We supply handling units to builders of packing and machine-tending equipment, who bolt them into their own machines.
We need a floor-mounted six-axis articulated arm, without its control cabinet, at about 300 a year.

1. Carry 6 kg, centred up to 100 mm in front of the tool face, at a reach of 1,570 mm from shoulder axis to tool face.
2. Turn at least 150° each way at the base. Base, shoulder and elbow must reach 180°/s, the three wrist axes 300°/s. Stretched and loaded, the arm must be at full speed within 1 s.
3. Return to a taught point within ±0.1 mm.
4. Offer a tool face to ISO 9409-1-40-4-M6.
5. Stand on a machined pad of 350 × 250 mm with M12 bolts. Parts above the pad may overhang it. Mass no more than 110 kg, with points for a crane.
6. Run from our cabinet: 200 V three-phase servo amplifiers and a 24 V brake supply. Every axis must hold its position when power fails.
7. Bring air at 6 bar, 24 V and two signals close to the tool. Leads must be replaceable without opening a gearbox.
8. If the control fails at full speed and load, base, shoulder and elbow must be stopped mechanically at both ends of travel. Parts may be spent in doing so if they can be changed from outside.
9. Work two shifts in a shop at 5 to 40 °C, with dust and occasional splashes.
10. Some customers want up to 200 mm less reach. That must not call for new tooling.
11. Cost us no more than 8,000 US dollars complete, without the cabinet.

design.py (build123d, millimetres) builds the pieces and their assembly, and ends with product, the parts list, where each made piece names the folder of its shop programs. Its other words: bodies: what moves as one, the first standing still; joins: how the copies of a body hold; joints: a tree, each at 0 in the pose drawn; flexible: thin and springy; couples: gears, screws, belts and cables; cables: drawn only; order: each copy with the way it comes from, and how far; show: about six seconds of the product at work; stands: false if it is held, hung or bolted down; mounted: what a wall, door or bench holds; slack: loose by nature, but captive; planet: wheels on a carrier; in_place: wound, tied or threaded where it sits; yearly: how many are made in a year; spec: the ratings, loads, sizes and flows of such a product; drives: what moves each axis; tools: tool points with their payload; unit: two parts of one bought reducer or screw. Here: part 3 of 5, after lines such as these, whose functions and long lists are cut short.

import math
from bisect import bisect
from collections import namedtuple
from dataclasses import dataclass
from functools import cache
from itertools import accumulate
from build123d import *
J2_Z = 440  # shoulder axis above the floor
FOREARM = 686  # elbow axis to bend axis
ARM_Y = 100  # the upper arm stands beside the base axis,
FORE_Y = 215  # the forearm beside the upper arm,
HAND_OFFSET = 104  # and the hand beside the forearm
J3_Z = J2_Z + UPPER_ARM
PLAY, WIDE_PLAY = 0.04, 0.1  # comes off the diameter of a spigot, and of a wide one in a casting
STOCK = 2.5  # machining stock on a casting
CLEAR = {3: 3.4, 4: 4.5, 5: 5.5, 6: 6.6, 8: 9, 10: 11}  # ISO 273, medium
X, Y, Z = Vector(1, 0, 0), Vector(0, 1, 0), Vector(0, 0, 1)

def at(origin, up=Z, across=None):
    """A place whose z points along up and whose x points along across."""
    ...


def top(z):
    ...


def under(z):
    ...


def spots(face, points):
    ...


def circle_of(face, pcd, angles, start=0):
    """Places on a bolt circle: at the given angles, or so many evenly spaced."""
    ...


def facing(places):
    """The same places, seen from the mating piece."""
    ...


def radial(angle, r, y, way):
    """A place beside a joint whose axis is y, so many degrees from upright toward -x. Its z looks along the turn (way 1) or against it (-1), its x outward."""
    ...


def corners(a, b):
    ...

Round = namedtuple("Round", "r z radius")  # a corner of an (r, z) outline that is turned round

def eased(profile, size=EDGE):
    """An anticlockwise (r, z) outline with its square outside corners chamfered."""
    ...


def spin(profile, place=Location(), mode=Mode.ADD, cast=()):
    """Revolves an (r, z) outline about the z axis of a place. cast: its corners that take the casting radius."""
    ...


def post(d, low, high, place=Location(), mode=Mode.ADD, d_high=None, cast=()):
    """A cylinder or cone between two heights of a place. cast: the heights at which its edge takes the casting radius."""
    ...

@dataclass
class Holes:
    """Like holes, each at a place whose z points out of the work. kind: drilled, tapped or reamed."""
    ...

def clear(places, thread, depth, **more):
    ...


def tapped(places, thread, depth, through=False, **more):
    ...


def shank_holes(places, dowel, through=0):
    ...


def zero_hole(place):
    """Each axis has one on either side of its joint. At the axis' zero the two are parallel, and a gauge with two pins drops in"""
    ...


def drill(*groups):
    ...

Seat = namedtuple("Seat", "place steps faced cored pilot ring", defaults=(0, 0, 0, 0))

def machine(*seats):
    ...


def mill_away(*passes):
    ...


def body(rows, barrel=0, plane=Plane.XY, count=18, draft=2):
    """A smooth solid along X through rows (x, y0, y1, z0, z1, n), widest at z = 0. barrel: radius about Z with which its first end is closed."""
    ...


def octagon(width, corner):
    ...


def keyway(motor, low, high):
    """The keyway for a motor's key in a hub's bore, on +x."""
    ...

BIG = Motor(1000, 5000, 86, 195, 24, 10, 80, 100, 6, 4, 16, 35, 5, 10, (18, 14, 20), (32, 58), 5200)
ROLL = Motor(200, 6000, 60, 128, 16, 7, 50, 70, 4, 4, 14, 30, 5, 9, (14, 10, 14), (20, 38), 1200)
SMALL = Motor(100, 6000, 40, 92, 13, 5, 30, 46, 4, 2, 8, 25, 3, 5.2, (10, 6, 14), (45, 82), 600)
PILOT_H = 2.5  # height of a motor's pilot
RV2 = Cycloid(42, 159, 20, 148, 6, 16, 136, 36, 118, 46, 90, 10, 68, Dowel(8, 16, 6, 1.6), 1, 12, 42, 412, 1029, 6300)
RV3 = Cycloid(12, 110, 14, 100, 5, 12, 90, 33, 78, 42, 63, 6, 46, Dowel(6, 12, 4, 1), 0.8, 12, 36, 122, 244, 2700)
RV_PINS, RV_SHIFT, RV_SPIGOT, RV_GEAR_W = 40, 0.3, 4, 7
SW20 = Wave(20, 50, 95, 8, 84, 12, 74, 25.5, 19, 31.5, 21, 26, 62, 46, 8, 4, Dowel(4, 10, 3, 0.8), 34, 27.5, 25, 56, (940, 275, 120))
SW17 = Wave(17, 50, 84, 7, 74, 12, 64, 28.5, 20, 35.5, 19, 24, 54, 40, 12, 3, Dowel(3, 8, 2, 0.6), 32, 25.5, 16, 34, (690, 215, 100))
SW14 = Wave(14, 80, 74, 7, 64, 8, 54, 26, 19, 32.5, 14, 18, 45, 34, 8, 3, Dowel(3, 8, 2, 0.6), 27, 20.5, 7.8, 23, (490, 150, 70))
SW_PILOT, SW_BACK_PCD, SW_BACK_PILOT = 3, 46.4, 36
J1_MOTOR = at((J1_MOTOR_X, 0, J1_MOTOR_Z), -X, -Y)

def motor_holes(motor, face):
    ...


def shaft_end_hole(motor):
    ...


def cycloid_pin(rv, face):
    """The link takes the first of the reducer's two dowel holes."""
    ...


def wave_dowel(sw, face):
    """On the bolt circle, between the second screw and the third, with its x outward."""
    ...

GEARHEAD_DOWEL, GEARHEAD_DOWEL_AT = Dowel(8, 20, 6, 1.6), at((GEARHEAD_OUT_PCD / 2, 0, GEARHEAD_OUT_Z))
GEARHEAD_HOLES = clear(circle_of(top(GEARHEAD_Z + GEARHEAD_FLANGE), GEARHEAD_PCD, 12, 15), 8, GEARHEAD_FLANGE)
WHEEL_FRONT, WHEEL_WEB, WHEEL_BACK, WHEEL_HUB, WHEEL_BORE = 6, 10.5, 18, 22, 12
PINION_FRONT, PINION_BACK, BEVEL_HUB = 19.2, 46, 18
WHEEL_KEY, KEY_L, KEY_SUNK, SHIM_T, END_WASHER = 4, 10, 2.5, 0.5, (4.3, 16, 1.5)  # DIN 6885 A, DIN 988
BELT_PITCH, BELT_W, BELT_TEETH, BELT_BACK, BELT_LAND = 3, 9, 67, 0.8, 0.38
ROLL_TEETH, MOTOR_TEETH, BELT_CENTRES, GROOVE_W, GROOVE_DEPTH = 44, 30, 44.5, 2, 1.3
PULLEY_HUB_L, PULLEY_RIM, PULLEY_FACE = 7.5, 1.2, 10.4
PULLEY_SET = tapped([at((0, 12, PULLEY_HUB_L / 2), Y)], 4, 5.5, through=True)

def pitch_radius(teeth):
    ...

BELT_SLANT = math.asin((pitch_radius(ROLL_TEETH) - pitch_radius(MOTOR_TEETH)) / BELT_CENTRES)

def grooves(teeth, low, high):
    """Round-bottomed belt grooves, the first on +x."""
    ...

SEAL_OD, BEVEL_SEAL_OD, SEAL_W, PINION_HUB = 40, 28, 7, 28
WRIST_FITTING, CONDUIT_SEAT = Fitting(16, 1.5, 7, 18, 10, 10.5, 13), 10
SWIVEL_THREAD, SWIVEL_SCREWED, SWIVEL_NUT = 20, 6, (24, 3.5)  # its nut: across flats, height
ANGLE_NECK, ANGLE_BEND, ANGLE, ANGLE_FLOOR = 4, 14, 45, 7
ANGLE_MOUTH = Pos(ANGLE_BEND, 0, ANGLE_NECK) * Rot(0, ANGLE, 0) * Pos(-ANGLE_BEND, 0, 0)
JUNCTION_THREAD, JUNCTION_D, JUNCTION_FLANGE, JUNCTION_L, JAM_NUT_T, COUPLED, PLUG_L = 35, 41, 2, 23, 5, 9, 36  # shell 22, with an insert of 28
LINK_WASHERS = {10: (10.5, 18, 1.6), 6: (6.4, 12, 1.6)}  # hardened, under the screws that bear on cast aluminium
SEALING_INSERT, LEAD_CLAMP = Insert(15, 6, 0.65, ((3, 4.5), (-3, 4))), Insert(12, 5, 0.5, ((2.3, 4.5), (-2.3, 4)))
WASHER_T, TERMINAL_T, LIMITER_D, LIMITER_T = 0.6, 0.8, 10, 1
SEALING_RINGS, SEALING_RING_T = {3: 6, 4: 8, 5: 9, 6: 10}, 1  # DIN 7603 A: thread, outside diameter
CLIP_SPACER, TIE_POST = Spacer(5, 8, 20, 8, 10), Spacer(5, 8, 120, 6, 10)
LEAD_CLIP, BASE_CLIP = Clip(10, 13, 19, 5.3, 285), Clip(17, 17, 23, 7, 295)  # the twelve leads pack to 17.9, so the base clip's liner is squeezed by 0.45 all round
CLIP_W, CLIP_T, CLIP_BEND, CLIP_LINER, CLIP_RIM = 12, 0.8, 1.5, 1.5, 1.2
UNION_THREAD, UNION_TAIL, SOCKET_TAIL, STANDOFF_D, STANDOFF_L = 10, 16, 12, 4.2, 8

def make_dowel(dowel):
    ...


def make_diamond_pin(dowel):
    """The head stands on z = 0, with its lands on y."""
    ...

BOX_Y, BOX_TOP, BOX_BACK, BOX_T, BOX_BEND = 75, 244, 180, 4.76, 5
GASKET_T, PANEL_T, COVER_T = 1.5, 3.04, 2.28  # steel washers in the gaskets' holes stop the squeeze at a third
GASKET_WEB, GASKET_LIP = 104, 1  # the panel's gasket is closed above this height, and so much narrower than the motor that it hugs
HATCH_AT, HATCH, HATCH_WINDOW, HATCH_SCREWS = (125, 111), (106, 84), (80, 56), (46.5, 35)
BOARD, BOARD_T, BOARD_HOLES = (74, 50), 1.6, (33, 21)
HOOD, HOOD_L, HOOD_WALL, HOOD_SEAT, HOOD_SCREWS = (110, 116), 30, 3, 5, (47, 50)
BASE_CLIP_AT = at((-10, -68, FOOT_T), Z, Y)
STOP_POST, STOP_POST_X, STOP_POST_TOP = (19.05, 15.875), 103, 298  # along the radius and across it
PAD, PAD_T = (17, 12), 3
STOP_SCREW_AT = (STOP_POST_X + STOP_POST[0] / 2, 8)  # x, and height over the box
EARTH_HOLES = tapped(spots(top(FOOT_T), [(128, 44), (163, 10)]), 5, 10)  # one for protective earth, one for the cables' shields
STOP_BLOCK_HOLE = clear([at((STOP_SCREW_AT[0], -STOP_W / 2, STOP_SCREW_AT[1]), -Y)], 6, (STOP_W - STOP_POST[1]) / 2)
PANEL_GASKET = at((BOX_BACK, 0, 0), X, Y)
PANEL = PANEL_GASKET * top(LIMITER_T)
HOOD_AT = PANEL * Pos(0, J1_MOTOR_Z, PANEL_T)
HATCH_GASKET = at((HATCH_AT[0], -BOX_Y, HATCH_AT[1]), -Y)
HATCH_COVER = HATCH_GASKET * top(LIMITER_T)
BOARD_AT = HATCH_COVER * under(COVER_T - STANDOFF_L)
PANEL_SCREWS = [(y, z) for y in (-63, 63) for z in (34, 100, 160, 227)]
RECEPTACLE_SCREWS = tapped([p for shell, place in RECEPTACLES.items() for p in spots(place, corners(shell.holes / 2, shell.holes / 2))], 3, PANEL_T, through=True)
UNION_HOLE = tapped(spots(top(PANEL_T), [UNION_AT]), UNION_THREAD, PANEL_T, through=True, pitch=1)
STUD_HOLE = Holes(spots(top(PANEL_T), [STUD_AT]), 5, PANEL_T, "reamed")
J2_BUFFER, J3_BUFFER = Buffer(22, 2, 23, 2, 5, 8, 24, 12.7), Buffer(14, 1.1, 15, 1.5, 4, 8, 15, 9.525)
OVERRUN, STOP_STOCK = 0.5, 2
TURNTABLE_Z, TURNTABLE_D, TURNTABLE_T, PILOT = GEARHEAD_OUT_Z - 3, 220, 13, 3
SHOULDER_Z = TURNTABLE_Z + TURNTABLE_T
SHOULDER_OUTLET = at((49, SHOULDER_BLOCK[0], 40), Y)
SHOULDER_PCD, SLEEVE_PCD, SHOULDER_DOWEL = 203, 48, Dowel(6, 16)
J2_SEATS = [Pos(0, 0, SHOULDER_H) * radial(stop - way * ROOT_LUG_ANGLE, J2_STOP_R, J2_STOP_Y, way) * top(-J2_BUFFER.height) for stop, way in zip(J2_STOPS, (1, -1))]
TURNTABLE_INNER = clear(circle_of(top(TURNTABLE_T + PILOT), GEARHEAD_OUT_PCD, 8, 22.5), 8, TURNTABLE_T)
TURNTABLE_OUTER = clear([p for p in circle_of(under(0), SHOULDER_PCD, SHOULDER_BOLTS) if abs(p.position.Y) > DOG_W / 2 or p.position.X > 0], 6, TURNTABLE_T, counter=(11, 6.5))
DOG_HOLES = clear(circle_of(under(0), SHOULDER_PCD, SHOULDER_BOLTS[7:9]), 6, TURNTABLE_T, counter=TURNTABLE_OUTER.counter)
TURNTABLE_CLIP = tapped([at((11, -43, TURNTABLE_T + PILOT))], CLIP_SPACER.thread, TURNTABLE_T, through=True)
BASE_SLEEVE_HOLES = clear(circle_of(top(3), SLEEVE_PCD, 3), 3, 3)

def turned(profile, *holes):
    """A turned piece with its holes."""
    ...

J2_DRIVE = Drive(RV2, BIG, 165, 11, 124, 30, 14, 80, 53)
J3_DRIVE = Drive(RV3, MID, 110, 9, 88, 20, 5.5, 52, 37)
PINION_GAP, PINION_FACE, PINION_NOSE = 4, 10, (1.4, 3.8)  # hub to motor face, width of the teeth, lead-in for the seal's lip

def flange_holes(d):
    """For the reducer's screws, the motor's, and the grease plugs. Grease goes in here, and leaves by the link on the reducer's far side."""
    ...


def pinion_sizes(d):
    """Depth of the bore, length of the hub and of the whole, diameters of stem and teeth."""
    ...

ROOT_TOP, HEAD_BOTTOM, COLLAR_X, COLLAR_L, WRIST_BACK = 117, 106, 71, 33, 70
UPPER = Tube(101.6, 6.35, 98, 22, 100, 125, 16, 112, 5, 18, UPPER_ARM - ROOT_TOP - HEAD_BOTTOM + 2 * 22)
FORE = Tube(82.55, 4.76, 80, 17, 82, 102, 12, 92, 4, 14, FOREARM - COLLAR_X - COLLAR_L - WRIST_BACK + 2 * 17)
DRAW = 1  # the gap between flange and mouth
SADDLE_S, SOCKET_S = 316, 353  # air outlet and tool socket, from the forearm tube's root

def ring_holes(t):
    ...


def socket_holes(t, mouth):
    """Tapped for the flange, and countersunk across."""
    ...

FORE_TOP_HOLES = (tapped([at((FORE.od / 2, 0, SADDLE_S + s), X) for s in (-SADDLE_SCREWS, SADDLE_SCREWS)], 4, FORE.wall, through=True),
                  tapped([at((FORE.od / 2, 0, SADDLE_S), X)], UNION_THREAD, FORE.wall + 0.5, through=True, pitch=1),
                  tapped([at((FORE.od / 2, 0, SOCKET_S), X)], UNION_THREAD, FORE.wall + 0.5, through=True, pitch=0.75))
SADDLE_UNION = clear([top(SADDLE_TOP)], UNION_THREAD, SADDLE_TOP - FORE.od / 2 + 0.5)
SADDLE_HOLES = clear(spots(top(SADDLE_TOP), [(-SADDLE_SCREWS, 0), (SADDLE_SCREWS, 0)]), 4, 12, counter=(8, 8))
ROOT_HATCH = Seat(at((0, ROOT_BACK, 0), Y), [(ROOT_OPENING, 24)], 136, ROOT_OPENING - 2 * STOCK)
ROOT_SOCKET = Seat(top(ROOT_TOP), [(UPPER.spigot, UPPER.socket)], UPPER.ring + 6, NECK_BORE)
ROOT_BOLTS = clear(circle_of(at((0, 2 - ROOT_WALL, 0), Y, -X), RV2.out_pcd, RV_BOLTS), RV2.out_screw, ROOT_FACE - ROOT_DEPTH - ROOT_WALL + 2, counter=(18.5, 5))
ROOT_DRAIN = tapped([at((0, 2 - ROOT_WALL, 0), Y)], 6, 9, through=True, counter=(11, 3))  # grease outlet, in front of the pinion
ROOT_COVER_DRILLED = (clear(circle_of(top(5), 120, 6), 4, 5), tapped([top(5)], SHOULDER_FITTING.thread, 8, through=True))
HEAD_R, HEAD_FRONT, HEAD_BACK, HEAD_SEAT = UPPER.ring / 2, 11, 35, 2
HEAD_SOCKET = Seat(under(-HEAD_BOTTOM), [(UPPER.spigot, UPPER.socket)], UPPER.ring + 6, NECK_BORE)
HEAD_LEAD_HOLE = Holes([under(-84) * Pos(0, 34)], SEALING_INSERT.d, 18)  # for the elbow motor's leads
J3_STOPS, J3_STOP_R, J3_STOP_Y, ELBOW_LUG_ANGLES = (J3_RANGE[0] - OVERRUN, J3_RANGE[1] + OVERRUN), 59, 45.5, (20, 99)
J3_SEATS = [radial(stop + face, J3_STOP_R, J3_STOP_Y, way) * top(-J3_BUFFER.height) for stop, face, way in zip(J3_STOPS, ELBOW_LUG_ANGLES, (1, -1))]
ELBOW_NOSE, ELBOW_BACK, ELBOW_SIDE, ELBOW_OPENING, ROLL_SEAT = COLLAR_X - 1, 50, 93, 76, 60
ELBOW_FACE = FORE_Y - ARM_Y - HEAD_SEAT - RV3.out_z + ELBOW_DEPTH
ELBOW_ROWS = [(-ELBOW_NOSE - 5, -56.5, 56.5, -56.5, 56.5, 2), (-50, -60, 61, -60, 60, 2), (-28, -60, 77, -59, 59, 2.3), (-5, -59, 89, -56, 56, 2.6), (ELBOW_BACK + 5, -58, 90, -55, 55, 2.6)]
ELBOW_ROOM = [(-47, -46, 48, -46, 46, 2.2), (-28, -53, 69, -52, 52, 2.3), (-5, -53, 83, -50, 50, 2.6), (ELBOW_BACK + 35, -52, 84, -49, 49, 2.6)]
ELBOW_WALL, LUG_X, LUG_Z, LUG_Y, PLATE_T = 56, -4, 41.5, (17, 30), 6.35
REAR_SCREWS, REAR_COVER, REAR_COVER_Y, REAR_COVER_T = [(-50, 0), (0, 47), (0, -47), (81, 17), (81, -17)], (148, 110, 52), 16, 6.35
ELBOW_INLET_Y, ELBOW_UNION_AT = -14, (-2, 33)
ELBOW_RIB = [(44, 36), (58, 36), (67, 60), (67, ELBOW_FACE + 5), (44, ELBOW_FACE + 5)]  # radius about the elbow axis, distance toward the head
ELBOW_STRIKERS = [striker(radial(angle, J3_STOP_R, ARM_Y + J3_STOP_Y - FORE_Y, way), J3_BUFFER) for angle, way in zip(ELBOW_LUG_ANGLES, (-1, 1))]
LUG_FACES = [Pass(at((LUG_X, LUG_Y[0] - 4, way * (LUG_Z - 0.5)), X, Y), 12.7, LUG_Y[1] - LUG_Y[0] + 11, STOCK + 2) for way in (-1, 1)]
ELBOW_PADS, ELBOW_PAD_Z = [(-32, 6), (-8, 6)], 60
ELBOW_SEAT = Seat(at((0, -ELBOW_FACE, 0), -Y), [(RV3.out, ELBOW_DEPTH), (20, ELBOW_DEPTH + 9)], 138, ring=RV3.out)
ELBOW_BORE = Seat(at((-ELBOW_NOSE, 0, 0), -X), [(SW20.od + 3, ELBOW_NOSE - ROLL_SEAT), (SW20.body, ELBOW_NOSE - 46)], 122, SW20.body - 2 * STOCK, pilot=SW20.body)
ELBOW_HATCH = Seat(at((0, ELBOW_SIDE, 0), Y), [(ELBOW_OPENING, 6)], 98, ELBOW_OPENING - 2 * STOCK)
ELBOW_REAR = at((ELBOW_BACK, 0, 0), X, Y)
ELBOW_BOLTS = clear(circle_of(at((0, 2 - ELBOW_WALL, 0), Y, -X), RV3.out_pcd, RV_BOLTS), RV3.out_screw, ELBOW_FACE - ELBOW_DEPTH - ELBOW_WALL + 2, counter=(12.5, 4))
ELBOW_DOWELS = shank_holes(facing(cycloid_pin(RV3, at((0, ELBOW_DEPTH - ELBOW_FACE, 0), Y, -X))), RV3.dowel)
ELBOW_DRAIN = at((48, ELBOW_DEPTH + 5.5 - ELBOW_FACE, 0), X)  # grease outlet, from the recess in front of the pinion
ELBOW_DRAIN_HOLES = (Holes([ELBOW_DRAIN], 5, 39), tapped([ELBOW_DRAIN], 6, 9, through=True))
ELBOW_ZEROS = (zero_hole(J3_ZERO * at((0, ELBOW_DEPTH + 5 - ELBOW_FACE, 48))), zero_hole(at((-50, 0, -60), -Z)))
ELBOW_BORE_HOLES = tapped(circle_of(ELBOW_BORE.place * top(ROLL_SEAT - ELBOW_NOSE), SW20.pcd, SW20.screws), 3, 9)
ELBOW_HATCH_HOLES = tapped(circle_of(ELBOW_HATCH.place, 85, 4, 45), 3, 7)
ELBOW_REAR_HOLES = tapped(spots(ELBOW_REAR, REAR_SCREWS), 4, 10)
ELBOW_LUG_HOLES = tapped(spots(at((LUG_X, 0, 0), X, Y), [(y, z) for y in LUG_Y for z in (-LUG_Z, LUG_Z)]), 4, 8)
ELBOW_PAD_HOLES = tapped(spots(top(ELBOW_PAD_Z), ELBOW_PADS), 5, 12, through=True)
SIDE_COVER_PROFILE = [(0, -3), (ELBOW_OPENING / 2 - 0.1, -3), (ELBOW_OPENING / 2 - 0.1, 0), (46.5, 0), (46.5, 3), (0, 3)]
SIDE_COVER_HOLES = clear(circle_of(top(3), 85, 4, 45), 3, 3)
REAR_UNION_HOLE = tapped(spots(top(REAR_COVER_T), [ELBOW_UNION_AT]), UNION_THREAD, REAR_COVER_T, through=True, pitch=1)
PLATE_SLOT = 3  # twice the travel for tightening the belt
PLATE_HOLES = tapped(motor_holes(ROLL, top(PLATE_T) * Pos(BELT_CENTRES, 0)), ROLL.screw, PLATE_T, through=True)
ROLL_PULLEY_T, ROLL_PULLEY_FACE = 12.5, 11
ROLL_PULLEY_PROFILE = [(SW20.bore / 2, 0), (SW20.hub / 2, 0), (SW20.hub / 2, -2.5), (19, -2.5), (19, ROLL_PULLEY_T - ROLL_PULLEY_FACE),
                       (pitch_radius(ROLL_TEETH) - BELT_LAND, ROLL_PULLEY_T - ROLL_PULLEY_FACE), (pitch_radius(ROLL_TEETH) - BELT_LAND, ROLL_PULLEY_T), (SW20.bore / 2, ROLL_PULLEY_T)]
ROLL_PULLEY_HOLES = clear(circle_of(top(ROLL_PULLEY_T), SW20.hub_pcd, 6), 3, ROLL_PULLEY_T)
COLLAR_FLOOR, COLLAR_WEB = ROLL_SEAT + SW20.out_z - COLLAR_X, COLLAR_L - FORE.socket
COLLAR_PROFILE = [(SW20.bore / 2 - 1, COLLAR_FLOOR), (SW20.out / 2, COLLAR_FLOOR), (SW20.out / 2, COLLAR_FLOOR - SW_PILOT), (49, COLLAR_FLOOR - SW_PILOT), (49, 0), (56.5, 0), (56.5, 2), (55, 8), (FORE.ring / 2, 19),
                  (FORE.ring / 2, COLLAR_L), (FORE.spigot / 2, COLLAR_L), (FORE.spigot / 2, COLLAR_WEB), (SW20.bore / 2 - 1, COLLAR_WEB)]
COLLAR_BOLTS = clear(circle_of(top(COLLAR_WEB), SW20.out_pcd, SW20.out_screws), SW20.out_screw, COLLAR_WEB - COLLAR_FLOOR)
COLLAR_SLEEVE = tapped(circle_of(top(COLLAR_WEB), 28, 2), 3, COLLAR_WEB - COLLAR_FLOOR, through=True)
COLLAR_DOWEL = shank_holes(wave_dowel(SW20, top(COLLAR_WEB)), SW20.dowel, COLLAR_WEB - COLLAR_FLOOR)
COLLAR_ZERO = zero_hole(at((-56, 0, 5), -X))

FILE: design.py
ROLL_SLEEVE_PROFILE = [(7.75, -78), (SW20.bore / 2 - 1.1, -78), (SW20.bore / 2 - 1.1, 0), (18, 0), (18, 3), (8.75, 3), (7.75, 2)]
ROLL_SLEEVE_HOLES = clear(circle_of(top(3), 28, 2), 3, 3)


@cache
def elbow_skin():
    with BuildPart() as skin:
        add(body(ELBOW_ROWS, count=12))
        post(96, 0, ELBOW_FACE + 5, at((0, 0, 0), -Y))
        post(94, 0, ELBOW_SIDE + 5, at((0, 0, 0), Y))
        for pad in ELBOW_PADS:
            post(14, 45, ELBOW_PAD_Z, Pos(*pad), d_high=12)
        (first, last), stock = ELBOW_LUG_ANGLES, math.degrees(STOP_STOCK / J3_STOP_R)
        with BuildSketch(Plane(radial(first - stock, 0, 0, -1))):
            Polygon(*ELBOW_RIB, align=None)
        revolve(axis=Axis((0, 0, 0), -Y), revolution_arc=last - first + 2 * stock)
    return skin.part


@cache
def elbow_core():
    with BuildPart() as core:
        add(body(ELBOW_ROOM, count=12, draft=0))
        post(82, 0, ELBOW_WALL, at((0, 0, 0), -Y), cast=[ELBOW_WALL])
        post(ELBOW_OPENING + 1, 0, ELBOW_SIDE - 5, at((0, 0, 0), Y), cast=[ELBOW_SIDE - 5])
        post(ELBOW_HATCH.cored, 0, ELBOW_SIDE + 35, at((0, 0, 0), Y))
        post(ELBOW_BORE.cored, 40, ELBOW_NOSE + 35, at((0, 0, 0), -X))
        post(ELBOW_BORE.steps[0][0] - 2 * STOCK, ROLL_SEAT + STOCK, ELBOW_NOSE + 35, at((0, 0, 0), -X), cast=[ROLL_SEAT + STOCK])
        with BuildSketch(Plane(at((LUG_X + STOCK, 0, 0), X, Y))):  # lugs for the motor plate
            with Locations(*[(sum(LUG_Y) / 2, way * (LUG_Z + 9)) for way in (-1, 1)]):
                RectangleRounded(LUG_Y[1] - LUG_Y[0] + 11, 28, 5)
        extrude(amount=-15 - STOCK, mode=Mode.SUBTRACT)
        for y, z in REAR_SCREWS:
            post(11, -16, 3, ELBOW_REAR * Pos(y, z), Mode.SUBTRACT)
    return core.part


def make_elbow_housing():
    with BuildPart() as housing:
        add(elbow_skin())
        add(elbow_core(), mode=Mode.SUBTRACT)
        machine(ELBOW_SEAT, ELBOW_BORE, ELBOW_HATCH)
        mill_away(*ELBOW_STRIKERS, *LUG_FACES)
        split(bisect_by=Plane(ELBOW_REAR), keep=Keep.BOTTOM)
        drill(ELBOW_BOLTS, ELBOW_DOWELS, *ELBOW_DRAIN_HOLES, *ELBOW_ZEROS, ELBOW_BORE_HOLES, ELBOW_HATCH_HOLES, ELBOW_REAR_HOLES, ELBOW_LUG_HOLES, ELBOW_PAD_HOLES)
    return housing.part


def make_elbow_side_cover():
    return turned(SIDE_COVER_PROFILE, SIDE_COVER_HOLES)


def rear_outline(motor, screws, inlet):
    """The cover or its gasket, with openings of these sizes."""
    with BuildSketch() as outline:
        with Locations((REAR_COVER_Y, 0)):
            RectangleRounded(*REAR_COVER)
        with Locations((BELT_CENTRES, 0)):
            Polygon(*octagon(motor, ROLL.corner), align=None, mode=Mode.SUBTRACT)
        with Locations(*REAR_SCREWS):
            Circle(screws / 2, mode=Mode.SUBTRACT)
        with Locations((ELBOW_INLET_Y, 0)):
            Circle(inlet / 2, mode=Mode.SUBTRACT)
    return outline.sketch


def make_elbow_rear_cover():
    with BuildPart() as cover:
        extrude(rear_outline(ROLL.frame + PLATE_SLOT, CLEAR[4], JUNCTION_THREAD + 0.5), amount=REAR_COVER_T)
        drill(REAR_UNION_HOLE)
    return cover.part


def make_elbow_gasket():
    """It seals the cover's rim, and hugs the roll motor"""
    with BuildPart() as gasket:
        with BuildSketch():
            add(rear_outline(ROLL.frame - GASKET_LIP, LIMITER_D, JUNCTION_D + 1))
            with Locations(ELBOW_UNION_AT):
                Circle(UNION_THREAD / 2, mode=Mode.SUBTRACT)
        extrude(amount=GASKET_T)
    return gasket.part


def plate_outline():
    near, ear, far, half, high = LUG_Y[0] - 5, LUG_Y[1] + 7, BELT_CENTRES + 30.5, 30.5, LUG_Z + 4.5
    with BuildSketch() as outline:
        Polygon((near, -high), (ear, -high), (ear + high - half, -half), (far, -half), (far, half), (ear + high - half, half), (ear, high), (near, high), align=None)
        fillet(outline.vertices().filter_by(lambda v: v.X in (near, far)), 5)
    return outline.sketch


def make_roll_motor_plate():
    with BuildPart() as plate:
        with BuildSketch():
            add(plate_outline())
            with Locations((BELT_CENTRES, 0)):
                Circle(ROLL.pilot / 2, mode=Mode.SUBTRACT)
            with Locations(*[(y, z) for y in LUG_Y for z in (-LUG_Z, LUG_Z)]):
                SlotCenterToCenter(PLATE_SLOT / 2, CLEAR[4], mode=Mode.SUBTRACT)
        extrude(amount=PLATE_T)
        drill(PLATE_HOLES)
    return plate.part


def make_roll_pulley():
    with BuildPart() as pulley:
        spin(eased(ROLL_PULLEY_PROFILE, 0.3))
        grooves(ROLL_TEETH, ROLL_PULLEY_T - ROLL_PULLEY_FACE, ROLL_PULLEY_T)
        drill(ROLL_PULLEY_HOLES)
    return pulley.part


def make_forearm_collar():
    return turned(COLLAR_PROFILE, COLLAR_BOLTS, COLLAR_SLEEVE, COLLAR_DOWEL, COLLAR_ZERO, *socket_holes(FORE, top(COLLAR_L)))


def make_roll_sleeve():
    return turned(ROLL_SLEEVE_PROFILE, ROLL_SLEEVE_HOLES)


# ---------------------------------------------------------------- wrist, about the point where the roll and bend axes meet
WRIST_RIM, WRIST_SIDE, BEND_SEAT, MOUNT_T = 58, 50, 44, 6
WRIST_BARREL = [(48.5, WRIST_RIM + 5), (52, 25), (53.5, -5), (50.5, -35), (45, -WRIST_SIDE - 5)]  # radius, y
WRIST_NECK = [(0, 40), (30, 44), (58, FORE.ring / 2)]  # x, radius
# The bevel gears run in 0.12 litre of grease, which half fills a room that the reducer and the motor mount close; the air above takes up its expansion. The flange motor's leads pass it by, in a duct and a pocket
GEAR_FLOOR, GEAR_WALL, POCKET_WEB, POCKET_D = -24, 35, 4.5, 76
WRIST_ROOM = [(0, GEAR_FLOOR), (43, GEAR_FLOOR), (45, -5), (43, 22), (38, 28), (29.5, 28), (29.5, BEND_SEAT + STOCK), (41, BEND_SEAT + STOCK), (41, WRIST_RIM + 30), (0, WRIST_RIM + 30)]
POCKET_DEPTH = WRIST_SIDE + GEAR_FLOOR - POCKET_WEB
DUCT_D, DUCT_Y, DUCT_L, DUCT_LINER = 11.2, -30.5, 10, (10, 11)  # it lies within the tube's bore; its PTFE liner is shut in by the leads' clamp
DUCT_PAD = (30, -20, 20)  # on the gear room's floor, over the duct: x and y of its corner, width
MOUNT_X, MOUNT_SPIGOT, MOUNT_SPIGOT_L = WRIST_BACK - FORE.socket - MOUNT_T, 40, 9
RING_GROOVE, RING_DEPTH = 2.65, 1.5  # for an O-ring of 2
FACE_RING, FACE_GROOVE = (65, 1.5), (68, 1.15)  # the bend unit's O-ring is laid in its groove in plain sight, and the unit's flange comes down flat on it
NIPPLE, WRIST_DRAIN = (Rot(0, angle, 0) * at((-WRIST_BARREL[2][0], WRIST_BARREL[2][1], 0), -X, Y) for angle in (35, -90))  # grease in on the crown of the barrel, out underneath

WRIST_BORE = Seat(at((0, WRIST_RIM, 0), Y), [(SW17.od + 3, WRIST_RIM - BEND_SEAT), (FACE_GROOVE[0], WRIST_RIM - BEND_SEAT + FACE_GROOVE[1]), (SW17.body, WRIST_RIM - 27)], 104, 59, pilot=SW17.body)
WRIST_HATCH = Seat(at((0, -WRIST_SIDE, 0), -Y), [(POCKET_D, POCKET_DEPTH)], 98, POCKET_D - 2 * STOCK)
WRIST_SOCKET = Seat(at((WRIST_BACK, 0, 0), X), [(FORE.spigot, WRIST_BACK - MOUNT_X), (MOUNT_SPIGOT, WRIST_BACK - GEAR_WALL + 1)], FORE.ring + 6, MOUNT_SPIGOT - 2 * STOCK, ring=MOUNT_SPIGOT)
WRIST_BORE_HOLES = tapped(circle_of(WRIST_BORE.place * top(BEND_SEAT - WRIST_RIM), SW17.pcd, SW17.screws), 3, 7)
WRIST_COVER_PCD = 84
WRIST_HATCH_HOLES = tapped(circle_of(WRIST_HATCH.place, WRIST_COVER_PCD, 4, 45), 3, 7)
WRIST_MOUNT_HOLES = tapped(circle_of(at((MOUNT_X, 0, 0), X), 70, (0, 135, 225)), 3, 6)
WRIST_DUCT = Holes([at((MOUNT_X, DUCT_Y, 0), X)], DUCT_D, DUCT_L, through=False)
WRIST_GREASE_HOLES = tapped([NIPPLE, WRIST_DRAIN], 6, 10, through=True)
WRIST_ZERO = zero_hole(at((0, 35, -51.5), -Z))

WRIST_COVER_D, WRIST_DOME, WRIST_COVER_T = 91, 16, 4  # the cover rounds off the barrel; so thick under its screws
WRIST_SPIGOT, DOME_BORE = 3, POCKET_D - 4
WRIST_COVER_PROFILE = [(0, WRIST_DOME - SWIVEL_SCREWED), (19, WRIST_DOME - SWIVEL_SCREWED), (DOME_BORE / 2, 3), (DOME_BORE / 2, -WRIST_SPIGOT), (POCKET_D / 2 - 0.1, -WRIST_SPIGOT), (POCKET_D / 2 - 0.1, 0),
                       (WRIST_COVER_D / 2, 0), Round(WRIST_COVER_D / 2, 6, 3), Round(20, WRIST_DOME, 30), (0, WRIST_DOME)]
WRIST_COVER_HOLES = (clear(circle_of(top(WRIST_DOME), WRIST_COVER_PCD, 4, 45), 3, WRIST_DOME, counter=(8, WRIST_DOME - WRIST_COVER_T)),
                     tapped([top(WRIST_DOME)], SWIVEL_THREAD, SWIVEL_SCREWED, through=True))
SEAL_SEAT, MOUNT_GROOVE = SEAL_W + 0.5 - MOUNT_SPIGOT_L, -3  # the seal's floor, and where the O-ring's groove starts
MOUNT_PROFILE = [(BEVEL_SEAL_OD / 2, -MOUNT_SPIGOT_L), ((MOUNT_SPIGOT - PLAY) / 2, -MOUNT_SPIGOT_L), ((MOUNT_SPIGOT - PLAY) / 2, 0), ((FORE.spigot - 3 * WIDE_PLAY) / 2, 0), ((FORE.spigot - 3 * WIDE_PLAY) / 2, MOUNT_T),
                 (SMALL.pilot / 2, MOUNT_T), (SMALL.pilot / 2, MOUNT_T - PILOT_H - 0.5), (BEVEL_HUB / 2 + 2, MOUNT_T - PILOT_H - 0.5), (BEVEL_HUB / 2 + 2, SEAL_SEAT), (BEVEL_SEAL_OD / 2, SEAL_SEAT)]
MOUNT_HOLES = (clear(circle_of(top(MOUNT_T), 70, (0, 135, 225)), 3, MOUNT_T, counter=(6.2, 3.2)), tapped(circle_of(top(MOUNT_T), SMALL.pcd, 2, 45), SMALL.screw, MOUNT_T, through=True),
               Holes([top(MOUNT_T) * Pos(0, -DUCT_Y)], LEAD_CLAMP.d, MOUNT_T), tapped([top(MOUNT_T) * Pos(-27.5, -11)], TIE_POST.thread, MOUNT_T, through=True))

# The bevel shaft and the coupling have z = 0 on a strain-wave unit's input end and a spigot in its bore
INPUT_FLANGE = 4.5
WHEEL_SEAT = BEND_SEAT - SW17.end + WHEEL_FRONT - SHIM_T
BEVEL_SHAFT_L = WHEEL_SEAT + WHEEL_BACK - WHEEL_FRONT  # it ends inside the wheel, so that the end washer clamps
BEVEL_SHAFT_PROFILE = [(0, -4), ((SW17.bore - PLAY) / 2, -4), ((SW17.bore - PLAY) / 2, 0), (SW17.hub / 2, 0), (SW17.hub / 2, INPUT_FLANGE), (8, INPUT_FLANGE), (8, WHEEL_SEAT),
                       (WHEEL_BORE / 2 - 0.01, WHEEL_SEAT), (WHEEL_BORE / 2 - 0.01, BEVEL_SHAFT_L), (0, BEVEL_SHAFT_L)]
BEVEL_SHAFT_HOLES = clear(circle_of(top(INPUT_FLANGE), SW17.hub_pcd, 6), 3, INPUT_FLANGE)
BEVEL_SHAFT_END = tapped([top(BEVEL_SHAFT_L)], 4, 10)
KEY_SEAT = at((WHEEL_BORE / 2 - KEY_SUNK, 0, (WHEEL_SEAT + BEVEL_SHAFT_L) / 2), X)


@cache
def wrist_skin():
    with BuildPart() as skin:
        with BuildSketch():
            with BuildLine():
                barrel = Spline(*[(-r, y) for r, y in WRIST_BARREL])
                Polyline(barrel @ 1, (0, WRIST_BARREL[-1][1]), (0, WRIST_BARREL[0][1]), barrel @ 0)
            make_face()
        revolve(axis=Axis.Y)
        with BuildSketch():
            with BuildLine():
                neck = Spline(*WRIST_NECK, tangents=((1, 0), (1, 0)))
                Polyline(neck @ 1, (WRIST_BACK + 5, FORE.ring / 2), (WRIST_BACK + 5, 0), (0, 0), neck @ 0)
            make_face()
        revolve(axis=Axis.X)
        fillet(skin.edges(Select.NEW), 4)
    return skin.part


@cache
def wrist_core():
    with BuildPart() as core:
        spin(WRIST_ROOM, at((0, 0, 0), Y), cast=[*WRIST_ROOM[1:5], WRIST_ROOM[7]])
        with Locations((GEAR_WALL, 0, 0)):  # the wall that holds the motor mount
            Box(WRIST_RIM, 2 * BEND_SEAT - 10, 2 * WRIST_RIM, align=(Align.MIN, Align.CENTER, Align.CENTER), mode=Mode.SUBTRACT)
        with Locations((*DUCT_PAD[:2], 0)):
            Box(GEAR_WALL, -GEAR_FLOOR, DUCT_PAD[2], align=(Align.MIN, Align.MAX, Align.CENTER), mode=Mode.SUBTRACT)
        post(WRIST_SOCKET.cored, 20, MOUNT_X + STOCK, at((0, 0, 0), X))
        post(FORE.spigot - 2 * STOCK, MOUNT_X + STOCK, WRIST_BACK + 35, at((0, 0, 0), X), cast=[MOUNT_X + STOCK])
    return core.part


@cache
def pocket_core():
    with BuildPart() as core:
        post(WRIST_HATCH.cored, STOCK - POCKET_DEPTH, 30, WRIST_HATCH.place, cast=[STOCK - POCKET_DEPTH])
    return core.part


def make_wrist_housing():
    with BuildPart() as housing:
        add(wrist_skin())
        add([wrist_core(), pocket_core()], mode=Mode.SUBTRACT)
        machine(WRIST_BORE, WRIST_HATCH, WRIST_SOCKET)
        drill(WRIST_BORE_HOLES, WRIST_HATCH_HOLES, WRIST_MOUNT_HOLES, WRIST_DUCT, WRIST_GREASE_HOLES, WRIST_ZERO, *socket_holes(FORE, WRIST_SOCKET.place))
    return housing.part


def make_wrist_cover():
    return turned(WRIST_COVER_PROFILE, *WRIST_COVER_HOLES)

def make_bend_motor_mount():
    r, high = MOUNT_SPIGOT / 2, MOUNT_GROOVE
    with BuildPart() as mount:
        add(turned(MOUNT_PROFILE, *MOUNT_HOLES))
        spin([(r - RING_DEPTH, high - RING_GROOVE), (r, high - RING_GROOVE), (r, high), (r - RING_DEPTH, high)], mode=Mode.SUBTRACT)
    return mount.part


def make_bevel_shaft():
    with BuildPart() as shaft:
        add(turned(BEVEL_SHAFT_PROFILE, BEVEL_SHAFT_HOLES, BEVEL_SHAFT_END))
        with BuildSketch(Plane(KEY_SEAT)):
            SlotOverall(KEY_L, WHEEL_KEY)
        extrude(amount=WHEEL_KEY, mode=Mode.SUBTRACT)
    return shaft.part


# ---------------------------------------------------------------- hand, about the point where the bend and flange axes meet
HAND_X, HAND_FAR, HAND_Z, HAND_ROUND = (-80, 63), 37.5, 39, (8, 3)
HAND_NEAR = BEND_SEAT + SW17.out_z - SW_PILOT - HAND_OFFSET
POCKET_X, POCKET_Z, POCKET_FLOOR, POCKET_R = (-71, 58), 33, HAND_NEAR + 9.5, 14
HAND_INLET = at((-62, HAND_NEAR, 0), -Y)
HAND_COVER_SCREWS = [(x, z) for x in (-72, 58) for z in (-32, 32)]
HAND_SEAT = Seat(at((0, HAND_NEAR, 0), -Y), [(SW17.out, SW_PILOT)])
HAND_BORE = Seat(at((HAND_X[0], 0, 0), -X), [(SW14.body, POCKET_X[0] - HAND_X[0] + POCKET_R)])
HAND_BOLTS = clear(circle_of(at((0, POCKET_FLOOR, 0), Y), SW17.out_pcd, SW17.out_screws), 3, POCKET_FLOOR - HAND_NEAR - SW_PILOT)
HAND_DOWEL = shank_holes(wave_dowel(SW17, at((0, POCKET_FLOOR, 0), Y)), SW17.dowel, HAND_BOLTS.depth)
HAND_ZERO = zero_hole(at((HAND_X[0] + 5, 0, -HAND_Z), -Z))  # it serves both bend and flange
HAND_BORE_HOLES = tapped(circle_of(HAND_BORE.place, SW14.pcd, SW14.screws, 22.5), 3, 6)
HAND_COVER_HOLES = tapped([at((x, HAND_FAR, z), Y) for x, z in HAND_COVER_SCREWS], 3, 7)
HAND_INLET_HOLE = tapped([HAND_INLET], WRIST_FITTING.thread, POCKET_FLOOR - HAND_NEAR, through=True)

ADAPTER_L = SW14.end - SW14.depth + INPUT_FLANGE + 3 + PILOT_H + 1.5
ADAPTER_PROFILE = [(SW_BACK_PILOT / 2, 0), (26.5, 0), (26.5, ADAPTER_L), (SMALL.pilot / 2, ADAPTER_L), (SMALL.pilot / 2, PILOT_H + 0.5), (SW_BACK_PILOT / 2, PILOT_H + 0.5)]  # piloted on reducer and motor
ADAPTER_HOLES = (clear(circle_of(top(ADAPTER_L), SW_BACK_PCD, 4), 3, ADAPTER_L), tapped(circle_of(top(ADAPTER_L), SMALL.pcd, 2, 135), SMALL.screw, 8))
COUPLING_PROFILE = [(SMALL.shaft / 2 + 0.01, -12), ((SW14.bore - PLAY) / 2, -12), ((SW14.bore - PLAY) / 2, 0), (SW14.hub / 2, 0), (SW14.hub / 2, INPUT_FLANGE), (SMALL.shaft / 2 + 0.01, INPUT_FLANGE)]
COUPLING_HOLES = clear(circle_of(top(INPUT_FLANGE), SW14.hub_pcd, 6), 3, INPUT_FLANGE)

# Tool face to ISO 9409-1-40-4-M6, with its centring diameters 50 h8 and 25 H7
TOOL_D, TOOL_L, TOOL_PCD, TOOL_SPIGOT, TOOL_RECESS = 57, 17, 40, (50 - PLAY / 2, 6.5), (25, 6)
TOOL_PROFILE = [(0, 0), (SW14.out / 2, 0), (SW14.out / 2, -SW_PILOT), (TOOL_D / 2, -SW_PILOT), (TOOL_D / 2, TOOL_L - TOOL_SPIGOT[1]), (TOOL_SPIGOT[0] / 2, TOOL_L - TOOL_SPIGOT[1]), (TOOL_SPIGOT[0] / 2, TOOL_L),
                (TOOL_RECESS[0] / 2, TOOL_L), (TOOL_RECESS[0] / 2, TOOL_L - TOOL_RECESS[1]), (0, TOOL_L - TOOL_RECESS[1])]
TOOL_HOLES = (clear(circle_of(top(TOOL_L), SW14.out_pcd, SW14.out_screws, 22.5), 3, TOOL_L, counter=(6.2, 6.5)), tapped(circle_of(top(TOOL_L), TOOL_PCD, 4, 45), 6, 9),
              Holes(circle_of(top(TOOL_L), TOOL_PCD, 1), 6, 8, "reamed", False))
TOOL_DOWEL = shank_holes(facing(wave_dowel(SW14, Rot(0, 0, 22.5))), SW14.dowel)
TOOL_ZERO = zero_hole(at((-TOOL_D / 2, 0, 5), -X))


def make_hand_housing():
    with BuildPart() as housing:
        with BuildSketch(Plane.YZ.offset(HAND_X[0])) as outline:
            Polygon((HAND_NEAR, -HAND_Z), (HAND_FAR, -HAND_Z), (HAND_FAR, HAND_Z), (HAND_NEAR, HAND_Z), align=None)
            fillet(outline.vertices().group_by(Axis.X)[0], HAND_ROUND[0])
            fillet(outline.vertices().group_by(Axis.X)[-1], HAND_ROUND[1])
        extrude(amount=HAND_X[1] - HAND_X[0])
        with BuildSketch(Plane.XZ.offset(-HAND_FAR)):
            with Locations((sum(POCKET_X) / 2, 0)):
                RectangleRounded(POCKET_X[1] - POCKET_X[0], 2 * POCKET_Z, POCKET_R)
        extrude(amount=HAND_FAR - POCKET_FLOOR, mode=Mode.SUBTRACT)
        machine(HAND_SEAT, HAND_BORE)
        drill(HAND_BOLTS, HAND_DOWEL, HAND_ZERO, HAND_BORE_HOLES, HAND_COVER_HOLES, HAND_INLET_HOLE)
    return housing.part


def make_hand_cover():
    with BuildPart() as cover:
        with BuildSketch():
            with Locations((sum(HAND_X) / 2 + 0.5, 0)):
                RectangleRounded(HAND_X[1] - HAND_X[0] - 1, 2 * (HAND_Z - HAND_ROUND[1]), 3)
            with Locations(*HAND_COVER_SCREWS):
                Circle(CLEAR[3] / 2, mode=Mode.SUBTRACT)
        extrude(amount=COVER_T)
    return cover.part


def make_flange_motor_adapter():
    return turned(ADAPTER_PROFILE, *ADAPTER_HOLES)


def make_flange_coupling():
    with BuildPart() as coupling:
        add(turned(COUPLING_PROFILE, COUPLING_HOLES))
        keyway(SMALL, -13, INPUT_FLANGE + 1)
    return coupling.part


def make_tool_flange():
    return turned(TOOL_PROFILE, *TOOL_HOLES, TOOL_DOWEL, TOOL_ZERO)


# ---------------------------------------------------------------- where the pieces stand
BASE = Location()
TURNTABLE, SHOULDER = top(TURNTABLE_Z), top(SHOULDER_Z)
ROOT, HEAD, ELBOW = Pos(0, ARM_Y, J2_Z), Pos(0, ARM_Y, J3_Z), Pos(0, FORE_Y, J3_Z)
WRIST = ELBOW * Pos(-FOREARM, 0, 0)
HAND = WRIST * Pos(0, HAND_OFFSET, 0)

STOP = top(BOX_TOP)
STOP_PADS = [at((STOP_SCREW_AT[0], way * STOP_POST[1] / 2, STOP_POST_TOP - PAD[1] / 2), Y * way) for way in (-1, 1)]
BASE_SLEEVE = TURNTABLE * top(TURNTABLE_T + PILOT)
EARTH, SHIELD_EARTH = EARTH_HOLES.places
PANEL_STUD = PANEL * STUD_HOLE.places[0] * under(0) * Rot(0, 0, 180)
PANEL_EARTH = PANEL_STUD * top(PANEL_T)
EARTH_TERMINALS = [EARTH * Rot(0, 0, 225), EARTH * top(TERMINAL_T) * Rot(0, 0, 270), PANEL_EARTH * top(WASHER_T),
                   SHIELD_EARTH * Rot(0, 0, 270), SHIELD_EARTH * top(TERMINAL_T) * Rot(0, 0, 90)]
EARTH_WASHERS = [EARTH * top(2 * TERMINAL_T), PANEL_EARTH, SHIELD_EARTH * top(2 * TERMINAL_T)]
BOARD_SCREWS = spots(BOARD_AT * top(BOARD_T), corners(*BOARD_HOLES))
SHIELD_TERMINAL = BOARD_SCREWS[0] * Rot(0, 0, 270)
PANEL_LIMITERS, SIDE_LIMITERS = spots(PANEL_GASKET, PANEL_SCREWS), spots(HATCH_GASKET, corners(*HATCH_SCREWS))
CLIP_POST = TURNTABLE * TURNTABLE_CLIP.places[0]
LEAD_CLIP_AT = CLIP_POST * Pos(-LEAD_CLIP.screw, 0, CLIP_SPACER.length)

J2_UNIT, J3_UNIT = at((0, 0, J2_Z), Y, -X), at((0, ARM_Y + HEAD_SEAT, J3_Z), Y, -X)
J2_FLANGE, J3_FLANGE = J2_UNIT * under(-RV2.flange), J3_UNIT * under(-RV3.flange)
J2_MOTOR, J3_MOTOR = J2_FLANGE * under(J2_DRIVE.height), J3_FLANGE * under(J3_DRIVE.height)
J2_PINION, J3_PINION = J2_MOTOR * top(PINION_GAP), J3_MOTOR * top(PINION_GAP)
UPPER_TUBE = ROOT * top(ROOT_TOP - UPPER.socket)
ROOT_MOUTH, HEAD_MOUTH, ROOT_LID = ROOT * ROOT_SOCKET.place, HEAD * HEAD_SOCKET.place, ROOT * ROOT_HATCH.place

ROLL_PHASE = 90 - math.degrees(BELT_SLANT - BELT_PITCH / 2 / pitch_radius(ROLL_TEETH))  # a groove of each pulley under a tooth of the belt
MOTOR_PHASE = 90 - math.degrees(BELT_SLANT + (BELT_PITCH / 2 - BELT_CENTRES * math.cos(BELT_SLANT) % BELT_PITCH) / pitch_radius(MOTOR_TEETH))
BELT_X = SW20.end - ROLL_SEAT + ROLL_PULLEY_T - ROLL_PULLEY_FACE / 2
J4_UNIT = ELBOW * at((-ROLL_SEAT, 0, 0), -X)
J4_INPUT = ELBOW * at((-ROLL_SEAT, 0, 0), -X, Y) * Rot(0, 0, -ROLL_PHASE)
ROLL_PULLEY = J4_INPUT * under(-SW20.end)
BELT = ELBOW * at((BELT_X, 0, 0), X, Y)
MOTOR_PLATE = ELBOW * at((LUG_X, 0, 0), X, Y)
J4_MOTOR = ELBOW * at((LUG_X + PLATE_T, BELT_CENTRES, 0), -X, -Y)
J4_ROTOR = J4_MOTOR * Rot(0, 0, 180 - MOTOR_PHASE)
MOTOR_PULLEY = J4_ROTOR * top(LUG_X + PLATE_T - BELT_X - PULLEY_FACE / 2 - PULLEY_RIM - PULLEY_HUB_L)
ELBOW_SIDE_LID, ELBOW_GASKET = ELBOW * ELBOW_HATCH.place, ELBOW * ELBOW_REAR
ELBOW_REAR_LID, ELBOW_LIMITERS = ELBOW_GASKET * top(LIMITER_T), spots(ELBOW_GASKET, REAR_SCREWS)

COLLAR = ELBOW * at((-COLLAR_X, 0, 0), -X)
COLLAR_MOUTH, WRIST_MOUTH, ROLL_SLEEVE = COLLAR * top(COLLAR_L), WRIST * WRIST_SOCKET.place, COLLAR * top(COLLAR_WEB)
FORE_TUBE = COLLAR_MOUTH * top(-FORE.socket)
AIR_SADDLE, TOOL_SOCKET = FORE_TUBE * at((0, 0, SADDLE_S), X), FORE_TUBE * FORE_TOP_HOLES[2].places[0]
AIR_UNIONS = [PANEL * UNION_HOLE.places[0], AIR_SADDLE * SADDLE_UNION.places[0], ELBOW_REAR_LID * REAR_UNION_HOLE.places[0]]

J5_UNIT = WRIST * at((0, BEND_SEAT, 0), Y)
BEVEL_SHAFT, WHEEL_AT, PINION_AT = J5_UNIT * under(-SW17.end), WRIST * at((0, 0, 0), -Y), WRIST * at((0, 0, 0), X, -Y)
MOUNT = WRIST * at((MOUNT_X, 0, 0), X)
J5_MOTOR = WRIST * at((MOUNT_X + MOUNT_T, 0, 0), -X, -Y)
WRIST_LID = WRIST * WRIST_HATCH.place
SWIVEL = WRIST_LID * WRIST_COVER_HOLES[1].places[0] * Rot(0, 0, 180)
FORE_POST, TIED = MOUNT * MOUNT_HOLES[3].places[0] * Rot(0, 0, 90), 8.5  # the tie holds the bend motor's two leads, so wide together
FORE_TIE = FORE_POST * Pos(0, 0, TIE_POST.length - 4)

J6_INPUT = HAND * HAND_BORE.place
J6_UNIT, TOOL_FLANGE, ADAPTER = J6_INPUT * Rot(0, 0, 22.5), J6_INPUT * top(SW14.out_z), J6_INPUT * under(-SW14.depth)
COUPLING = HAND * at((HAND_X[0] + SW14.end, 0, 0), X, -Z)
J6_MOTOR = HAND * at((HAND_X[0] + SW14.depth + ADAPTER_L, 0, 0), -X, -Z)  # its plugs face the cover
HAND_LID = HAND * at((0, HAND_FAR, 0), Y)
HAND_FITTING = HAND * HAND_INLET * Rot(0, 0, 180)
LEAD_CLAMPS = [at(p.position, Plane(p).z_dir, Z) for p in (MOUNT * MOUNT_HOLES[2].places[0], SWIVEL * under(-SWIVEL_SCREWED), HAND_FITTING * ANGLE_MOUTH * top(ANGLE_FLOOR))]
SHOULDER_CONDUIT = [SHOULDER * SHOULDER_OUTLET, ROOT_LID * ROOT_COVER_DRILLED[1].places[0]]
JUNCTION = ELBOW_REAR_LID * Pos(ELBOW_INLET_Y, 0)
JUNCTION_PLUG = JUNCTION * top(JUNCTION_L - COUPLED)
HEAD_INSERT = HEAD * HEAD_LEAD_HOLE.places[0] * under(-13)
PINION_ENDS = {"J2": J2_PINION * top(pinion_sizes(J2_DRIVE)[2]), "J3": J3_PINION * top(pinion_sizes(J3_DRIVE)[2]), "J5": PINION_AT * under(PINION_FRONT)}
GREASE_PORTS = [flange * p for flange, d in ((J2_FLANGE, J2_DRIVE), (J3_FLANGE, J3_DRIVE)) for p in flange_holes(d)[2].places] + [ROOT * ROOT_DRAIN.places[0] * top(-ROOT_DRAIN.counter[1])]
DOWELS = {"J1": (GEARHEAD_DOWEL, [GEARHEAD_DOWEL_AT]), "Shoulder": (SHOULDER_DOWEL, circle_of(SHOULDER, SHOULDER_PCD, 1)),
          **{axis: (rv.dowel, cycloid_pin(rv, unit * top(rv.out_z))) for axis, rv, unit in (("J2", RV2, J2_UNIT), ("J3", RV3, J3_UNIT))},
          **{axis: (sw.dowel, wave_dowel(sw, unit * top(sw.out_z))) for axis, sw, unit in (("J4", SW20, J4_UNIT), ("J5", SW17, J5_UNIT), ("J6", SW14, J6_UNIT))}}


def dowels(name):
    dowel, places = DOWELS[name]
    return [(place * top(-dowel.length / 2), make_diamond_pin(dowel) if dowel.land else make_dowel(dowel)) for place in places]


def case_ring(unit, rv):
    return unit * top(0.7 - rv.flange - RV_SPIGOT)


def output_ring(unit, rv):
    return unit * top(rv.out_z - 2.6)


def shaft_seal(flange, d):
    return flange * under(d.floor + SEAL_W + 0.5)


# ---------------------------------------------------------------- screws: cap heads are class 12.9, the others 10.9; all but the grease plugs and earth screws are set with thread locker
# Covers that have no foam gasket, and the reducers' output faces, are closed on liquid gasket; the headless grease plugs take thread sealant.
Screws = namedtuple("Screws", "body standard d length places")


def heads(place, holes, sunk=0):
    """Where the screws of these holes bear."""
    return [place * p * top(-sunk - (holes.counter[1] if holes.counter else 0)) for p in holes.places]


def cap(body, d, length, places):
    return Screws(body, "ISO4762", d, length, places)


def button(body, d, length, places):
    return Screws(body, "ISO7380", d, length, places)


def clip_screw(body, clip, place):
    return button(body, 5, 8, [place * Pos(clip.screw, 0, 2 * CLIP_T + 0.05)])


def buffer_screws(body, b, place, seats):
    return button(body, b.screw, b.screw_l, [place * seat * top(b.floor) for seat in seats])


def motor_screws(body, motor, place, length):
    return cap(body, motor.screw, length, motor_holes(motor, place * under(-motor.flange) * Rot(0, 0, 90)))


def wave_screws(body, sw, place, length):
    return cap(body, 3, length, circle_of(place * top(sw.flange), sw.pcd, sw.screws))


def socket_screws(name, body, t, mouth, length):
    return {f"{name} flange screw": cap(body, t.screw, length, heads(mouth * top(DRAW), ring_holes(t))),
            f"{name} cross screw": Screws(body, "ISO10642", t.screw, t.cross_l, heads(mouth, socket_holes(t, BASE)[1]))}


def drive_screws(name, body, d, flange, motor, lengths):
    return {f"{name} case screw": cap(body, d.rv.screw, lengths[0], heads(flange, flange_holes(d)[0])),
            f"{name} motor screw": motor_screws(body, d.motor, motor, lengths[1]),
            f"{name} pinion screw": cap(f"{name} rotor", shaft_end_hole(d.motor).d, lengths[2], [PINION_ENDS[name] * top(SEALING_RING_T)]),
            f"{name} grease plug": button(body, 6, 8, heads(flange, flange_holes(d)[2], -SEALING_RING_T))}


SCREWS = {
    "Earth screw": button("base", 5, 8, [place * top(WASHER_T) for place in EARTH_WASHERS[::2]]),
    "Base clip screw": clip_screw("base", BASE_CLIP, BASE_CLIP_AT),
    "Stop screw": cap("base", 6, 35, heads(STOP, STOP_BLOCK_HOLE)),
    "Gearhead screw": cap("base", 8, 25, heads(BASE, GEARHEAD_HOLES)),
    "J1 motor screw": motor_screws("base", BIG, J1_MOTOR, 20),
    "Receptacle screw": button("base", 3, 6, heads(PANEL, RECEPTACLE_SCREWS, -3)),
    "Panel screw": button("base", 4, 10, spots(PANEL * top(PANEL_T), PANEL_SCREWS)),
    "Hood screw": cap("base", 3, 8, spots(HOOD_AT * top(HOOD_SEAT), corners(*HOOD_SCREWS))),
    "Board screw": button("base", 3, 6, [SHIELD_TERMINAL * top(TERMINAL_T), *BOARD_SCREWS[1:]]),
    "Side cover screw": button("base", 4, 8, spots(HATCH_COVER * top(COVER_T), corners(*HATCH_SCREWS))),
    "Turntable screw": cap("shoulder", 8, 25, heads(TURNTABLE, TURNTABLE_INNER)),
    "Base sleeve screw": button("shoulder", 3, 8, heads(BASE_SLEEVE, BASE_SLEEVE_HOLES)),
    "Clip screw": clip_screw("shoulder", LEAD_CLIP, LEAD_CLIP_AT),
    "Shoulder screw": cap("shoulder", 6, 14, heads(TURNTABLE, TURNTABLE_OUTER) + heads(TURNTABLE, DOG_HOLES)),
    "J2 buffer screw": buffer_screws("shoulder", J2_BUFFER, SHOULDER, J2_SEATS),
    **drive_screws("J2", "shoulder", J2_DRIVE, J2_FLANGE, J2_MOTOR, (45, 20, 70)),
    "Root screw": cap("upper arm", 10, 30, heads(ROOT, ROOT_BOLTS, -LINK_WASHERS[10][2])),
    "J2 drain plug": button("upper arm", 6, 6, heads(ROOT, ROOT_DRAIN, -SEALING_RING_T)),
    "Root cover screw": cap("upper arm", 4, 10, heads(ROOT_LID, ROOT_COVER_DRILLED[0])),
    **socket_screws("Root", "upper arm", UPPER, ROOT_MOUTH, 30),
    **socket_screws("Head", "upper arm", UPPER, HEAD_MOUTH, 30),
    "J3 buffer screw": buffer_screws("upper arm", J3_BUFFER, HEAD, J3_SEATS),
    **drive_screws("J3", "upper arm", J3_DRIVE, J3_FLANGE, J3_MOTOR, (35, 12, 55)),
    "Elbow screw": cap("elbow", 6, 25, heads(ELBOW, ELBOW_BOLTS, -LINK_WASHERS[6][2])),
    "J3 drain plug": Screws("elbow", "ISO4026", 6, 6, [ELBOW * ELBOW_DRAIN * top(-0.5)]),
    "Elbow pad screw": button("elbow", 5, 8, heads(ELBOW, ELBOW_PAD_HOLES)),
    "J4 unit screw": wave_screws("elbow", SW20, J4_UNIT, 16),
    "Roll pulley screw": cap("J4 input", 3, 16, heads(ROLL_PULLEY, ROLL_PULLEY_HOLES)),
    "J4 motor screw": motor_screws("elbow", ROLL, J4_MOTOR, 12),
    "Pulley set screw": Screws("J4 rotor", "ISO4026", 4, 5, heads(MOTOR_PULLEY, PULLEY_SET)),
    "Motor plate screw": cap("elbow", 4, 12, heads(ELBOW, ELBOW_LUG_HOLES, -PLATE_T)),
    "Elbow side screw": button("elbow", 3, 8, heads(ELBOW_SIDE_LID, SIDE_COVER_HOLES)),
    "Elbow rear screw": button("elbow", 4, 16, spots(ELBOW_REAR_LID * top(REAR_COVER_T), REAR_SCREWS)),
    "Collar screw": cap("forearm", 4, 16, heads(COLLAR, COLLAR_BOLTS)),
    "Roll sleeve screw": button("forearm", 3, 8, heads(ROLL_SLEEVE, ROLL_SLEEVE_HOLES)),
    **socket_screws("Collar", "forearm", FORE, COLLAR_MOUTH, 25),
    **socket_screws("Wrist", "forearm", FORE, WRIST_MOUTH, 25),
    "Saddle screw": cap("forearm", 4, 8, heads(AIR_SADDLE, SADDLE_HOLES)),
    "J5 unit screw": wave_screws("forearm", SW17, J5_UNIT, 12),
    "Bevel shaft screw": cap("J5 input", 3, 8, heads(BEVEL_SHAFT, BEVEL_SHAFT_HOLES)),
    "Wheel screw": button("J5 input", 4, 10, [WHEEL_AT * top(WHEEL_BACK + END_WASHER[2])]),
    "J5 motor screw": motor_screws("forearm", SMALL, J5_MOTOR, 10),
    "J5 pinion screw": button("J5 rotor", 3, 16, [PINION_ENDS["J5"] * top(SEALING_RING_T)]),
    "Mount screw": cap("forearm", 3, 8, heads(MOUNT, MOUNT_HOLES[0])),
    "J5 drain plug": Screws("forearm", "ISO4026", 6, 6, [WRIST * WRIST_DRAIN * top(-0.5)]),
    "Wrist cover screw": button("forearm", 3, 10, heads(WRIST_LID, WRIST_COVER_HOLES[0])),
    "Hand screw": cap("hand", 3, 12, heads(HAND, HAND_BOLTS)),
    "Coupling screw": cap("J6 rotor", 3, 8, heads(COUPLING, COUPLING_HOLES)),
    "Adapter screw": cap("hand", 3, 25, heads(ADAPTER, ADAPTER_HOLES[0])),
